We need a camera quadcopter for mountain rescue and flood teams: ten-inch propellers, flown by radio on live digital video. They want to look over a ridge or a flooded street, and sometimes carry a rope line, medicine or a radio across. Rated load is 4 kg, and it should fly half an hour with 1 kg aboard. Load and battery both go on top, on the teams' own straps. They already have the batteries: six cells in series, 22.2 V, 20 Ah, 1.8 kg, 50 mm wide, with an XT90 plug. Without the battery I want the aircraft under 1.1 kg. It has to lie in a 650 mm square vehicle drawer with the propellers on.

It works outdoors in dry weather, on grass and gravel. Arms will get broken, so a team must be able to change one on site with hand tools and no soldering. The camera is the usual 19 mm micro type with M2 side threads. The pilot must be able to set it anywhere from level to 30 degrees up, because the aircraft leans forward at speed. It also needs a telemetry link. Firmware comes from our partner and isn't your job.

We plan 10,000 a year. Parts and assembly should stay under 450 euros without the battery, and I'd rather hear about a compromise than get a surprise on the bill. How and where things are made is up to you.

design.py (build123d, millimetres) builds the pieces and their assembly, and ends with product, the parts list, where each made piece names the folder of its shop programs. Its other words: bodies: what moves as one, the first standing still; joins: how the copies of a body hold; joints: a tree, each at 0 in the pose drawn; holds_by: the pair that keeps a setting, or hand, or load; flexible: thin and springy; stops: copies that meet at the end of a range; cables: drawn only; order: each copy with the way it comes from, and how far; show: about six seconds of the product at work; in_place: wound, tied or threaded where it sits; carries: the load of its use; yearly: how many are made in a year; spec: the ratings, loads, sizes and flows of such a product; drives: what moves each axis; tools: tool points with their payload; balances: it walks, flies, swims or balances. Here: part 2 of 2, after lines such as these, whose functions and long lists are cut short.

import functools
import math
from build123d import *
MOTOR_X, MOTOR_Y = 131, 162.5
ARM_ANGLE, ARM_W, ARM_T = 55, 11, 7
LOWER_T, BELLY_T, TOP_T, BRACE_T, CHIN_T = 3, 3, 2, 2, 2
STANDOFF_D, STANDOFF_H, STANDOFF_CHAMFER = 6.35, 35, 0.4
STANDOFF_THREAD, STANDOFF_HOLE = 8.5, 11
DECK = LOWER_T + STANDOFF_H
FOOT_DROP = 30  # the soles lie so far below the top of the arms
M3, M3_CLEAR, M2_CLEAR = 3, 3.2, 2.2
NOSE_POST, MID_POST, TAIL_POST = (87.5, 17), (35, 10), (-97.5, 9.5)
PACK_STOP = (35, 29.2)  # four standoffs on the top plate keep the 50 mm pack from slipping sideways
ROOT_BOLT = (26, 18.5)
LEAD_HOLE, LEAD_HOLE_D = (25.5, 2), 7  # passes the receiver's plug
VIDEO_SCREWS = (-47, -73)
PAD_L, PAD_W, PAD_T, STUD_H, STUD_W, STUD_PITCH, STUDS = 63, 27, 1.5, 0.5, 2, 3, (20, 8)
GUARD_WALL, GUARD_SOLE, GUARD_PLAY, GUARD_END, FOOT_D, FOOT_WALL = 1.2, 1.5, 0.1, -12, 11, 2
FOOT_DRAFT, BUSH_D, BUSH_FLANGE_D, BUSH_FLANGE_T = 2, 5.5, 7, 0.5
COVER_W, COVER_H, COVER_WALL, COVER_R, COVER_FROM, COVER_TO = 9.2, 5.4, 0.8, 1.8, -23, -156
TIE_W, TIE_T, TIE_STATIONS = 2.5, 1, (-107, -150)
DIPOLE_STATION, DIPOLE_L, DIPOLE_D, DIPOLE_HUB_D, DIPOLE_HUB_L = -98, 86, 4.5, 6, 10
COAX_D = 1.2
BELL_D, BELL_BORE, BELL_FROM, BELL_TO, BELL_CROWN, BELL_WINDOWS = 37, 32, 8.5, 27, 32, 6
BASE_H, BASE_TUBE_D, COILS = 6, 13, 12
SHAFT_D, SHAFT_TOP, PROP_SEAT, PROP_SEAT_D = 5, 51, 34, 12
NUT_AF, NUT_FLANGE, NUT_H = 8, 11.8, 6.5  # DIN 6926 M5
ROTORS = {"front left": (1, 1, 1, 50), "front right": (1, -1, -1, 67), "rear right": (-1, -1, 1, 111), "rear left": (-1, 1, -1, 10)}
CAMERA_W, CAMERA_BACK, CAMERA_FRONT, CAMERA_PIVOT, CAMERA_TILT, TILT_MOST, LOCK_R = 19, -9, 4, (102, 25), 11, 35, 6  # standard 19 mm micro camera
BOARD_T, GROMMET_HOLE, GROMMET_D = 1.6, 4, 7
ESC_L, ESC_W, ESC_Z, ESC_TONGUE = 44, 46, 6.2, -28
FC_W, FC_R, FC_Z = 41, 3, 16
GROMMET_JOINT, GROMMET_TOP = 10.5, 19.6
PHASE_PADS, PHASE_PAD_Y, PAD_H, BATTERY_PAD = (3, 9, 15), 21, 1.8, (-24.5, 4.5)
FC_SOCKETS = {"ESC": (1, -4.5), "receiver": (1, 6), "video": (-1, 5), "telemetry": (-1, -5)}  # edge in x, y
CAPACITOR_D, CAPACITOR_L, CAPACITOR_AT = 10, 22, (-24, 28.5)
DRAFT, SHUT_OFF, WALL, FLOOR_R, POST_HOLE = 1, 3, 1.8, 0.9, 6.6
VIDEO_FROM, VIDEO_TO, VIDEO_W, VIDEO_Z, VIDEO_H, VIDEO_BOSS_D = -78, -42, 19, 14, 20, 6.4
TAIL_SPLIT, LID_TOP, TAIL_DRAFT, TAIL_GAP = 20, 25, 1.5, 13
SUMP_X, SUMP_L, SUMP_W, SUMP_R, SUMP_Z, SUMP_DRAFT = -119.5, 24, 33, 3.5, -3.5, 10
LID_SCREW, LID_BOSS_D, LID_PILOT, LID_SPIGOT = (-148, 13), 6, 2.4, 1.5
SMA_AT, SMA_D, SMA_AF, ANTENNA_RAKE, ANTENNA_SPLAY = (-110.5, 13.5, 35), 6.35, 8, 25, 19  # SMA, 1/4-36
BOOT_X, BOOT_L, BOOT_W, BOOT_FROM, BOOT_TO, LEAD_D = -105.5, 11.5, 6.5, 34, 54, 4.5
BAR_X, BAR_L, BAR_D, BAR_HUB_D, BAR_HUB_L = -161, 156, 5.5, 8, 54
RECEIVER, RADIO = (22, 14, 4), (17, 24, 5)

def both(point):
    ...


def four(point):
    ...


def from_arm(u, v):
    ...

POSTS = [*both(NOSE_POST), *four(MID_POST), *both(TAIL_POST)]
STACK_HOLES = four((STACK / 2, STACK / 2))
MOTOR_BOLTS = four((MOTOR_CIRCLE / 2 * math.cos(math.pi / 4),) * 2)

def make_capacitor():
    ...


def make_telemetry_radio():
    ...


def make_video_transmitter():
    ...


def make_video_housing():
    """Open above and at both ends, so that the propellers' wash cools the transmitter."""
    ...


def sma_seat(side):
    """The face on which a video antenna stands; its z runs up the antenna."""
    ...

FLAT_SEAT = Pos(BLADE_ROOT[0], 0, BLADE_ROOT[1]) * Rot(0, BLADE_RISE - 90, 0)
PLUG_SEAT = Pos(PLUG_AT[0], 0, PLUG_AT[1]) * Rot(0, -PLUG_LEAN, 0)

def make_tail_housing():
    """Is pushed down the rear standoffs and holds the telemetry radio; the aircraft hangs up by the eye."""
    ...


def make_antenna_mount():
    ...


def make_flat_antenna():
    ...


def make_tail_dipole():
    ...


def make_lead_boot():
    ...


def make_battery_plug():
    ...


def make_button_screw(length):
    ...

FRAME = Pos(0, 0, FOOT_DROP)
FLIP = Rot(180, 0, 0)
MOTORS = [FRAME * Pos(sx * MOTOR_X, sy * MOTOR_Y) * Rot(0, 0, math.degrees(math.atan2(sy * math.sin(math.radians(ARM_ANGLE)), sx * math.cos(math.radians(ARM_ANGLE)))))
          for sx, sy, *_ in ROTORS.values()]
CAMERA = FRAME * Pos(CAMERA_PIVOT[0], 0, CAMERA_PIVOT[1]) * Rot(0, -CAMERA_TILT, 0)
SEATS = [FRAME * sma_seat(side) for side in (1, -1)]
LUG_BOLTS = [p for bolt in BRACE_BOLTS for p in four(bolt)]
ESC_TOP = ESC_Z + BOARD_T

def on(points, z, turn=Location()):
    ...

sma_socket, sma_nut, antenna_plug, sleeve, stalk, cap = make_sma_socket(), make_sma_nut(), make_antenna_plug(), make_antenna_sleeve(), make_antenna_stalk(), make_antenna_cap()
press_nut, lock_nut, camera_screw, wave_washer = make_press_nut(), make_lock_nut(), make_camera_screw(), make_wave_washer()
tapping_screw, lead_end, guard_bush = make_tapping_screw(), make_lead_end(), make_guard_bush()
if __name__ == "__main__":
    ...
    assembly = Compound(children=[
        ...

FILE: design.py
        FRAME * Pos(CAPACITOR_AT[0], 0, CAPACITOR_AT[1]) * make_capacitor(),  # Capacitor-1
        FRAME * make_video_housing(),  # Video housing-1
        FRAME * make_video_transmitter(),  # Video transmitter-1
        FRAME * make_tail_housing(),  # Tail housing-1
        FRAME * make_antenna_mount(),  # Antenna mount-1
        FRAME * Pos(SUMP_X, 0, SUMP_Z + WALL) * make_telemetry_radio(),  # Telemetry radio-1
        FRAME * Pos(BAR_X, 0, TAIL_SPLIT) * Rot(90, 0, 0) * make_tail_dipole(),  # Tail dipole-1
        FRAME * FLAT_SEAT * make_flat_antenna(),  # Flat antenna-1
        *[place * sma_socket for place in SEATS],  # SMA socket
        *[place * sma_nut for place in SEATS],  # SMA nut
        *[place * antenna_plug for place in SEATS],  # Antenna plug
        *[place * sleeve for place in SEATS],  # Antenna sleeve
        *[place * stalk for place in SEATS],  # Antenna stalk
        *[place * cap for place in SEATS],  # Antenna cap
        FRAME * make_lead_boot(),  # Lead boot-1
        FRAME * Pos(0, 2.7, 0) * lead_end,  # Plus lead-1
        FRAME * Pos(0, -2.7, 0) * lead_end,  # Minus lead-1
        FRAME * PLUG_SEAT * make_battery_plug(),  # Battery plug-1
        *[place * press_nut for place in on(four(ROOT_BOLT) + STACK_HOLES, LOWER_T) + on(LUG_BOLTS, -ARM_T - BRACE_T, FLIP)],  # Press nut
        *[place * lock_nut for place in on(STACK_HOLES, GROMMET_TOP)],  # Stack nut
        *[place * make_button_screw(8) for place in on(POSTS, DECK + TOP_T) + on(four(PACK_STOP), DECK, FLIP) + on(four(PACK_STOP), DECK + TOP_T + STANDOFF_H)],  # Top screw
        *[place * make_button_screw(12) for place in on(both(NOSE_POST) + both(TAIL_POST), -CHIN_T, FLIP) + on(LUG_BOLTS, 0)],  # Frame screw
        *[place * Pos(x, y, -ARM_T - GUARD_SOLE - BUSH_FLANGE_T) * FLIP * make_button_screw(14) for place in MOTORS for x, y in MOTOR_BOLTS],  # Motor screw
        *[place * make_button_screw(16) for place in on(four(ROOT_BOLT), -ARM_T - BELLY_T, FLIP)],  # Root screw
        *[place * make_button_screw(20) for place in on(four(MID_POST), -ARM_T - BELLY_T, FLIP) + on([(x, 0) for x in VIDEO_SCREWS], 0, FLIP)],  # Long screw
        *[place * make_button_screw(25) for place in on(STACK_HOLES, 0, FLIP)],  # Stack screw
        *[place * tapping_screw for place in on(both(LID_SCREW), LID_TOP)],  # Tail screw
    ])


# ---------------------------------------------------------------- wiring

def at(x, y, z):
    return [x, y, z + FOOT_DROP]


def cable(d, colour, *points):
    """A lead on the frame through (point, direction) pairs."""
    return {"d": d, "finish": f"{colour} rubber", "through": [["frame", at(*p), list(way)] for p, way in points]}


def mirrored(sx, sy, points):
    return [((sx * x, sy * y, z), (sx * i, sy * j, k)) for (x, y, z), (i, j, k) in points]


INWARD = (-math.cos(math.radians(ARM_ANGLE)), -math.sin(math.radians(ARM_ANGLE)), 0)
FORE, AFT, UP, DOWN = (1, 0, 0), (-1, 0, 0), (0, 0, 1), (0, 0, -1)
PHASE_D, SOCKET_Z = 2.4, FC_Z + BOARD_T + 1.5


def phase_lead(sx, sy, k):
    v, pad = (1 - k) * (PHASE_D + 0.1), PHASE_PADS[k]
    return cable(PHASE_D, "black", *mirrored(sx, sy, [((*from_arm(-11, v), COVER_H / 2), INWARD), ((*from_arm(COVER_TO, v), COVER_H / 2), INWARD),
                 ((21 + 2.5 * k, 26 - 2 * k, 15.3 - 2.4 * k), (-1, -0.3, 0.1)), ((pad + 1, PHASE_PAD_Y, ESC_TOP + PAD_H), (-1, 0, -0.7 + 0.25 * k))]))


def battery_lead(side, colour):
    z = ESC_TOP + LEAD_D / 2 + 0.25
    return cable(LEAD_D, colour, *mirrored(1, side, [((BATTERY_PAD[0] - 2.5, 4.3, z), AFT), ((-35, 4.3, z), AFT), ((-47, 5.8, z), AFT), ((-72, 5.8, z), AFT), ((-82, 4.2, z), (-1, -0.15, 0)),
                 ((-93.8, 2.8, z + 3.2), (-0.87, 0, 0.5)), ((BOOT_X, 2.7, BOOT_FROM), UP)]))


def harness_wire(k, colour):
    y = FC_SOCKETS["ESC"][1] + k - 3.5
    return cable(0.8, colour, ((FC_W / 2, y, SOCKET_Z), FORE), ((30, y, 14.5), DOWN), ((ESC_L / 2, y, ESC_TOP + 1.5), AFT))


def receiver_coax(side):
    z = -ARM_T - COAX_D / 2 - 0.15
    return cable(COAX_D, "black", *mirrored(-1, side, [((*from_arm(DIPOLE_STATION - 2.2, 0), z - 0.2), INWARD), ((*from_arm(TIE_STATIONS[1] - 1, 0), z), INWARD),
                 ((*from_arm(-163, 8.5), z), (-1, -0.3, 0)), ((14, 28, -5), (-0.75, -0.65, 0.2)), ((5, RECEIVER[1] / 2, -2), (0, -1, 0))]))


def video_coax(side):
    seat = sma_seat(side)
    return cable(COAX_D, "black", ((VIDEO_FROM, side * 4, 24), AFT), ((TAIL_POST[0], side * 5.3, 20.5), (-1, side * 0.15, 0)),
                 (tuple((seat * Pos(0, 0, -9)).position), tuple(seat.z_axis.direction)))


def capacitor_lead(side, colour):
    (x, z), end = CAPACITOR_AT, CAPACITOR_L / 2
    return cable(1, colour, ((x + 2 * side, end, z), (0, 1, 0)), ((x - 0.5 + 1.5 * side, end + 5.5, z - 6), DOWN), ((x - 0.5 + 1.5 * side, end - 1, 16), (0, -1, -0.15)),
                 ((BATTERY_PAD[0], side * BATTERY_PAD[1], ESC_TOP + LEAD_D + 0.5), (0, -1, -0.8)))


camera_lead = cable(2, "black", ((60, 2, 20), AFT), ((15, 3, 31), (-1, 0, 0.2)), ((CAPACITOR_AT[0], 3, 35.6), AFT), ((-42, 3, 36), AFT), ((-50, 3, VIDEO_Z + VIDEO_H), (-1, 0, -0.5)))
camera_lead["through"].insert(0, ["camera", list((CAMERA * Pos(CAMERA_BACK, 0, 0)).position), list(-CAMERA.x_axis.direction)])
RADIO_TOP = SUMP_Z + WALL + RADIO[2]

# Supply rails
#   VBAT 22.2 V (25.2 V full): the six-cell flight pack, which is not fitted, by the XT90 plug and two 10 AWG leads to the speed controller; 30 A with 1 kg aboard, 70 A fully laden, 140 A for seconds.
#        The capacitor lies across its terminals. Pulling the plug isolates the aircraft; it has no main switch or fuse.
#   VBAT, 0.6 A: by the eight-wire harness to the flight controller, and on by the video lead to the transmitter (0.4 A), which feeds the camera by the camera lead.
#   5 V, 0.6 A: the flight controller's step-down converter, for the receiver and the telemetry radio, each by its four-core lead.
#        On the bench USB feeds this rail; a diode ahead of the converter keeps it off VBAT.
#   3.3 V, 0.2 A: the flight controller's regulator, for its processor, gyro and barometer.
# Each motor: one 60 A bridge of the speed controller, by three thin-walled 16 AWG leads; its position is read from the back-EMF. No brakes, encoders or fans.
# Stop: the switch on the pilot's radio, or the loss of the link, ends the four throttle signals in the harness.
cables = [
    *[phase_lead(sx, sy, k) for sx, sy, *_ in ROTORS.values() for k in range(3)],
    battery_lead(1, "red"), battery_lead(-1, "black"), capacitor_lead(1, "red"), capacitor_lead(-1, "black"),
    *[harness_wire(k, colour) for k, colour in enumerate(("red", "black", "white", "white", "white", "white", "yellow", "#8fc3e8"))],
    camera_lead, video_coax(1), video_coax(-1), receiver_coax(1), receiver_coax(-1),
    cable(2, "white", ((-FC_W / 2, FC_SOCKETS["video"][1], SOCKET_Z), AFT), ((VIDEO_TO, 3, SOCKET_Z), AFT)),
    cable(1.8, "white", ((RECEIVER[0] / 2, LEAD_HOLE[1], -2), FORE), ((18.5, LEAD_HOLE[1], -3.5), FORE), ((*LEAD_HOLE, 2), (0.3, 0, 1)), ((28, 5, 12.5), UP),
          ((FC_W / 2, FC_SOCKETS["receiver"][1], SOCKET_Z), AFT)),
    cable(1.8, "black", ((-FC_W / 2, FC_SOCKETS["telemetry"][1], SOCKET_Z), AFT), ((-35, -3.5, 27), (-0.3, 0, 1)), ((-44, -3.5, 35.6), AFT), ((-76, -3.5, 35.6), AFT),
          ((-92, -3.5, 29), (-1, -0.1, -0.2)), ((-104, -6.4, 27.5), (-1, -0.1, -0.2)), ((-113, -7, 17), (-0.2, 0, -1)), ((-114, -8, RADIO_TOP), DOWN)),
    cable(COAX_D, "black", ((-123, 0, RADIO_TOP), UP), ((-130, 0, 24), UP)),
    cable(COAX_D, "black", ((-124, 6, RADIO_TOP), UP), ((-138, 5, 17), (-1, 0, 0.2)), ((BAR_X + 2.5, 0, TAIL_SPLIT), AFT)),
]


# ---------------------------------------------------------------- product

def copies(name, *numbers):
    return [f"{name}-{n}" for n in numbers]


def all_of(name, count):
    return copies(name, *range(1, count + 1))


def by_hand(name, k):
    """The piece at corner k, named after the hand of its propeller."""
    return f"{name} {('CCW', 'CW')[k % 2]}-{k // 2 + 1}"


def put(names, way, travel=20):
    return {"put": names, "from": list(way), "travel": travel}


def made(folder, material, finish, **more):
    return {"folder": folder, "material": material, "finish": finish, **more}


def bought(name, finish, material, grams, *threads):
    return {"bought": name, "finish": finish, "material": material, "grams": grams, **({"threads": list(threads)} if threads else {})}


def thread(male, d, pitch, start, end):
    return {"male": male, "d": d, "pitch": pitch, "from": list(start), "to": list(end)}


def screw(size):
    return {"bought": size, "finish": "blackened steel"}


PHENOLIC, CARBON, BLACK = ("phenolic laminate", "#303236 plastic"), ("carbon laminate", "#303236 plastic"), "#2d2d30 plastic"
MOTOR = "brushless outrunner motor 3115, 900 rpm/V, 22.2 V, 60 A peak, sensorless, 16 AWG leads"
THREAD_HANDS = {"CCW": "", "CW": ", left-hand thread"}  # each propeller's drag tightens its nut
ESC = "four-in-one speed controller, 4 x 60 A, 25.2 V, 30.5 mm pattern"
CAMERA_UNIT, VIDEO_ANTENNA = "digital micro camera, 19 mm", "video antenna 5.8 GHz, circular polarised, SMA plug"
BATTERY_LEAD, PIGTAIL = "XT90 plug with 10 AWG leads and boot, 90 A", "SMA bulkhead socket with nut and coaxial lead"
SMA_PITCH = 0.706
PROPELLERS = ["Propeller CCW-1", "Propeller CW-1", "Propeller CCW-2", "Propeller CW-2"]
ANTENNA_WAYS = [tuple(seat.z_axis.direction) for seat in SEATS]

product = {
    "name": "Ten-inch camera quadcopter drone",
    "yearly": 10000,
    "pieces": {
        "Lower plate": made("lower_plate", *PHENOLIC),
        "Belly plate": made("belly_plate", *PHENOLIC),
        "Top plate": made("top_plate", *PHENOLIC),
        "Chin plate": made("chin_plate", *PHENOLIC),
        "Tail plate": made("tail_plate", *PHENOLIC),
        "Arm": made("arm", *CARBON),
        "Brace": made("brace", *PHENOLIC),
        "Camera plate": made("camera_plate", *PHENOLIC),
        "Standoff": made("standoff", "aluminium 6061-T6", "black anodised",
                         threads=[thread(False, M3, 0.5, (0, 0, 0), (0, 0, STANDOFF_THREAD)), thread(False, M3, 0.5, (0, 0, STANDOFF_H), (0, 0, STANDOFF_H - STANDOFF_THREAD))]),
        "Battery pad": made("battery_pad", "rubber EPDM", "#3c3d41 rubber"),
        "Motor guard": made("motor_guard", "TPU", "#2a2a2c plastic"),
        "Guard bush": made("guard_bush", "aluminium 6061-T6", "black anodised"),
        "Antenna clip": made("antenna_clip", "TPU", BLACK),
        "Wire cover": made("wire_cover", "PC", "#18181b plastic"),
        "Propeller CCW": made("propeller_ccw", "PA6-GF30", "#232428 plastic"),
        "Propeller CW": made("propeller_cw", "PA6-GF30", "#232428 plastic"),
        "Video housing": made("video_housing", "PA6-GF30", BLACK),
        "Tail housing": made("tail_housing", "ASA", BLACK),
        "Antenna mount": made("antenna_mount", "ASA", BLACK),
        "Flight controller": made("flight_controller", "FR4", "black plastic"),
        **{f"Motor base {way}": bought(MOTOR + hand, "black paint", "aluminium 7075-T6", 18, *[thread(False, M3, 0.5, (x, y, 0), (x, y, BASE_H)) for x, y in MOTOR_BOLTS])
           for way, hand in THREAD_HANDS.items()},
        **{f"Motor winding {way}": bought(MOTOR + hand, "copper", "copper", 55) for way, hand in THREAD_HANDS.items()},
        **{f"Motor bell {way}": bought(MOTOR + hand, "#18181a paint", "aluminium 7075-T6", 40, thread(True, SHAFT_D, 0.8, (0, 0, SHAFT_TOP), (0, 0, SHAFT_TOP - 11)))
           for way, hand in THREAD_HANDS.items()},
        **{f"Propeller nut {way}": bought("DIN6926 M5 flange nut with nylon insert" + hand, "blackened steel", "steel", 2, thread(False, SHAFT_D, 0.8, (0, 0, 0), (0, 0, NUT_H)))
           for way, hand in THREAD_HANDS.items()},
        "Speed controller": bought(ESC, "#14181a plastic", "FR4", 18),
        "Signal socket": bought(ESC, "#e8dfc8 plastic", "PA6", 0.2),
        "Motor terminal": bought(ESC, "tin", "copper", 0.2),
        "Battery terminal": bought(ESC, "tin", "copper", 1),
        "Capacitor": bought("electrolytic capacitor 1000 uF 35 V, low ESR, 10 x 22", "#d9dbdd plastic", "aluminium", 3),
        "Lower grommet": bought("stack grommet M3 x 6", "#e88fb4 rubber", "silicone", 0.2),
        "Upper grommet": bought("tall stack grommet M3 x 9", "#e88fb4 rubber", "silicone", 0.3),
        "Camera": bought(CAMERA_UNIT, "#1a1a1c plastic", "ABS", 9, *[thread(False, 2, 0.4, (0, side * CAMERA_W / 2, z), (0, side * (CAMERA_W / 2 - 4.5), z)) for side in (1, -1) for z in (0, -LOCK_R)]),
        "Camera lens": bought(CAMERA_UNIT, "#0c1420 plastic", "glass", 0.2),
        "Video transmitter": bought("digital video transmitter 5.8 GHz, 7 to 26 V, 8 W, two antenna ports", "#2e2f33 paint", "aluminium", 26,
                                    *[thread(False, M3, 0.5, (x, 0, VIDEO_Z), (x, 0, VIDEO_Z + 8)) for x in VIDEO_SCREWS]),
        "Receiver": bought("radio-control receiver, 5 V, two antenna ports", "black plastic", "FR4", 2),
        "Telemetry radio": bought("telemetry radio, 5 V, two antenna ports", "black plastic", "FR4", 4),
        "Receiver antenna": bought("T dipole antenna 86 mm with coaxial lead", "black plastic", "PVC", 3),
        "Tail dipole": bought("T dipole antenna 156 mm with coaxial lead", "black plastic", "PVC", 6),
        "Flat antenna": bought("flat strip antenna with coaxial lead", "#2a2a2a plastic", "PVC", 4),
        "SMA socket": bought(PIGTAIL, "gold", "brass", 3, thread(True, SMA_D, SMA_PITCH, (0, 0, 7), (0, 0, -1))),
        "SMA nut": bought("SMA panel nut 1/4-36", "gold", "brass", 0.4, thread(False, SMA_D, SMA_PITCH, (0, 0, 0), (0, 0, 1.8))),
        "Antenna plug": bought(VIDEO_ANTENNA, "gold", "brass", 3, thread(False, SMA_D, SMA_PITCH, (0, 0, 2.5), (0, 0, 7))),
        "Antenna sleeve": bought(VIDEO_ANTENNA, "#e9edf0 plastic", "PVC", 0.6),
        "Antenna stalk": bought(VIDEO_ANTENNA, "black plastic", "copper", 6),
        "Antenna cap": bought(VIDEO_ANTENNA, "white plastic", "PC", 4),
        "Lead boot": bought(BATTERY_LEAD, "black rubber", "rubber", 4),
        "Plus lead": bought(BATTERY_LEAD, "red rubber", "copper", 1),
        "Minus lead": bought(BATTERY_LEAD, "black rubber", "copper", 1),
        "Battery plug": bought(BATTERY_LEAD, "#f7c600 plastic", "PA6", 8),
        "Clip tie": {**bought("cable tie 2.5 x 100, black", "black plastic", "PA6", 0.2), "flexible": True},
        "Lead tie": {**bought("cable tie 2.5 x 80, black", "black plastic", "PA6", 0.2), "flexible": True},
        "Press nut": {"bought": "CLINCH M3"},
        "Stack nut": screw("ISO10511 M3"),
        # All M3 screws that go into metal take medium-strength thread lock.
        "Top screw": screw("ISO7380 M3x8"),
        "Frame screw": screw("ISO7380 M3x12"),
        "Motor screw": screw("ISO7380 M3x14"),
        "Root screw": screw("ISO7380 M3x16"),
        "Long screw": screw("ISO7380 M3x20"),
        "Stack screw": screw("ISO7380 M3x25"),
        "Camera screw": screw("ISO4762 M2x6"),
        "Camera washer": screw("DIN137 M2"),
        "Tail screw": screw("TAPPING 2.9x13"),
    },
    "bodies": {
        "frame": ["Lower plate-1"],
        **{f"{name} rotor": [by_hand("Motor bell", k), PROPELLERS[k], by_hand("Propeller nut", k)] for k, name in enumerate(ROTORS)},
        "camera": ["Camera-1", "Camera lens-1", *all_of("Camera screw", 4), *all_of("Camera washer", 4)],
    },

    "joins": [
        *[[nut, "Lower plate-1", "press"] for nut in all_of("Press nut", 8)],
        *[[f"Press nut-{9 + k}", "Brace-1" if y > 0 else "Brace-2", "press"] for k, (_, y) in enumerate(LUG_BOLTS)],
        *[["Tail housing-1", post, "press"] for post in copies("Standoff", 7, 8)],
        *[[f"Guard bush-{k + 1}", f"Motor guard-{k // 4 + 1}", "press"] for k in range(16)],
        # Pad, covers and radios stand on acrylic tape; capacitor, boot and flat antenna are bedded in neutral-cure adhesive.
        ["Battery pad-1", "Top plate-1", "glue"], ["Receiver-1", "Lower plate-1", "glue"], ["Telemetry radio-1", "Tail housing-1", "glue"],
        *[[f"Wire cover-{k}", f"Arm-{k}", "glue"] for k in range(1, 5)],
        ["Capacitor-1", "Video housing-1", "glue"], ["Lead boot-1", "Antenna mount-1", "glue"], ["Flat antenna-1", "Antenna mount-1", "glue"],
        *[[f"{tie}-{k}", f"Arm-{k + 2}", "tie"] for tie in ("Clip tie", "Lead tie") for k in (1, 2)],
        *[[f"Clip tie-{k}", f"Antenna clip-{k}", "tie"] for k in (1, 2)],
    ],
    "joints": [
        *[{"name": name, "type": "hinge", "on": "frame", "moves": f"{name} rotor", "at": at(sx * MOTOR_X, sy * MOTOR_Y, BELL_FROM), "axis": [0, 0, 1]} for name, (sx, sy, *_) in ROTORS.items()],
        {"name": "camera tilt", "type": "hinge", "on": "frame", "moves": "camera", "at": list(CAMERA.position), "axis": [0, -1, 0], "range": [-CAMERA_TILT, TILT_MOST - CAMERA_TILT],
         "holds_by": ["Camera screw-3", "Camera plate-1"]},
    ],
    "stops": [{"joint": "camera tilt", "at": end, "between": ["Camera screw-3", "Camera plate-1"]} for end in (-CAMERA_TILT, TILT_MOST - CAMERA_TILT)],
    # 0.0106 N m/A: 35 A lasting and 60 A at peak; 12,500 rpm with the propeller on
    "drives": [{"joint": name, "by": [by_hand("Motor base", k), by_hand("Motor bell", k)], "rated": 0.37, "peak": 0.63, "speed": 75000} for k, name in enumerate(ROTORS)],
    "tools": [{"on": "Battery pad-1", "at": at(0, 0, DECK + TOP_T + PAD_T + STUD_H), "payload_kg": 4}],
    "balances": True,
    "carries": [{"on": ["Battery pad-1"], "newtons": 18}],  # the flight pack
    "cables": cables,
    "order": [
        put(["Lower plate-1"], UP),
        put(all_of("Press nut", 8), UP),
        put(["Receiver-1"], DOWN),
        put(all_of("Stack screw", 4), DOWN, 30),
        *[put([arm], DOWN) for arm in all_of("Arm", 4)],
        put(["Belly plate-1"], DOWN),
        put(all_of("Root screw", 4), DOWN),
        put(all_of("Standoff", 8), UP),
        put(copies("Long screw", 1, 2, 3, 4), DOWN, 25),
        put(["Chin plate-1", "Tail plate-1"], DOWN),
        put(copies("Frame screw", 1, 2, 3, 4), DOWN),
        *[step for k, side in ((1, 1), (2, -1)) for step in (
            {"group": f"brace {k}", "steps": [put([f"Brace-{k}"], UP), put([f"Press nut-{9 + n}" for n, (_, y) in enumerate(LUG_BOLTS) if y * side > 0], DOWN)]}, put([f"@brace {k}"], DOWN))],
        put(copies("Frame screw", *range(5, 13)), UP),
        put(all_of("Wire cover", 4), UP),
        *[put([by_hand(f"Motor {part}", k) for part in ("base", "winding", "bell")], UP) for k in range(4)],
        *[step for k in range(1, 5) for step in (
            {"group": f"motor guard {k}", "steps": [put([f"Motor guard-{k}"], UP), put(copies("Guard bush", *range(4 * k - 3, 4 * k + 1)), DOWN)]}, put([f"@motor guard {k}"], DOWN))],
        put(all_of("Motor screw", 16), DOWN),
        *[step for k in (1, 2) for step in ({"group": f"receiver antenna {k}", "steps": [put([f"Antenna clip-{k}"], UP), put([f"Receiver antenna-{k}"], UP)]}, put([f"@receiver antenna {k}"], DOWN))],
        {"put": all_of("Clip tie", 2) + all_of("Lead tie", 2), "in_place": "tied"},
        {"group": "speed controller", "steps": [put(["Speed controller-1", "Signal socket-1", *all_of("Motor terminal", 12), *all_of("Battery terminal", 2)], UP), put(all_of("Lower grommet", 4), DOWN)]},
        put(["@speed controller"], UP, 40),
        {"group": "flight controller", "steps": [put(["Flight controller-1"], UP), put(all_of("Upper grommet", 4), DOWN)]},
        put(["@flight controller"], UP, 30),
        put(all_of("Stack nut", 4), UP),
        put(["Video housing-1"], UP, 40),
        put(["Tail housing-1"], UP, 55),
        put(["Telemetry radio-1"], UP, 30),
        put(["Tail dipole-1"], UP),
        {"group": "antenna mount", "steps": [
            put(["Antenna mount-1"], UP),
            *[step for k, way in enumerate(ANTENNA_WAYS, 1) for step in (put([f"SMA socket-{k}"], [-v for v in way], 10), put([f"SMA nut-{k}"], way))],
            put(["Flat antenna-1"], UP),
            put(["Lead boot-1", "Plus lead-1", "Minus lead-1", "Battery plug-1"], UP)]},
        put(["@antenna mount"], UP, 25),
        put(all_of("Tail screw", 2), UP),
        # The battery leads are laid into the open video housing and soldered before the transmitter and the capacitor cover them.
        put(["Video transmitter-1"], UP, 30),
        put(copies("Long screw", 5, 6), DOWN, 25),
        put(["Capacitor-1"], UP),
        put(all_of("Camera plate", 2), UP),
        put(["Camera-1", "Camera lens-1"], FORE, 30),
        *[put(copies(name, k, k + 2), (0, side, 0), 10) for k, side in ((1, 1), (2, -1)) for name in ("Camera washer", "Camera screw")],
        {"group": "top plate", "steps": [
            put(["Top plate-1"], UP),
            put(copies("Standoff", *range(9, 13)), UP),
            put(copies("Top screw", *range(9, 13)), DOWN),
            put(copies("Top screw", *range(13, 17)), UP)]},
        put(["@top plate"], UP),
        put(all_of("Top screw", 8), UP),
        put(["Battery pad-1"], UP),
        *[put([f"Antenna {part}-{k}" for part in ("plug", "sleeve", "stalk", "cap")], way) for k, way in enumerate(ANTENNA_WAYS, 1)],
        put(PROPELLERS, UP),
        put([by_hand("Propeller nut", k) for k in range(4)], UP),
    ],
    "show": [
        {"move": {"camera tilt": TILT_MOST - CAMERA_TILT}, "seconds": 1},
        {"move": {name: hand * 360 for name, (_, _, hand, _) in ROTORS.items()}, "seconds": 1.5},
        {"move": {name: hand * 2880 for name, (_, _, hand, _) in ROTORS.items()}, "seconds": 3, "steady": True},
        {"move": {"camera tilt": 0}, "seconds": 0.5},
    ],
    "spec": {"grams": 1050, "volts": 22.2, "use": "outdoor"},
}
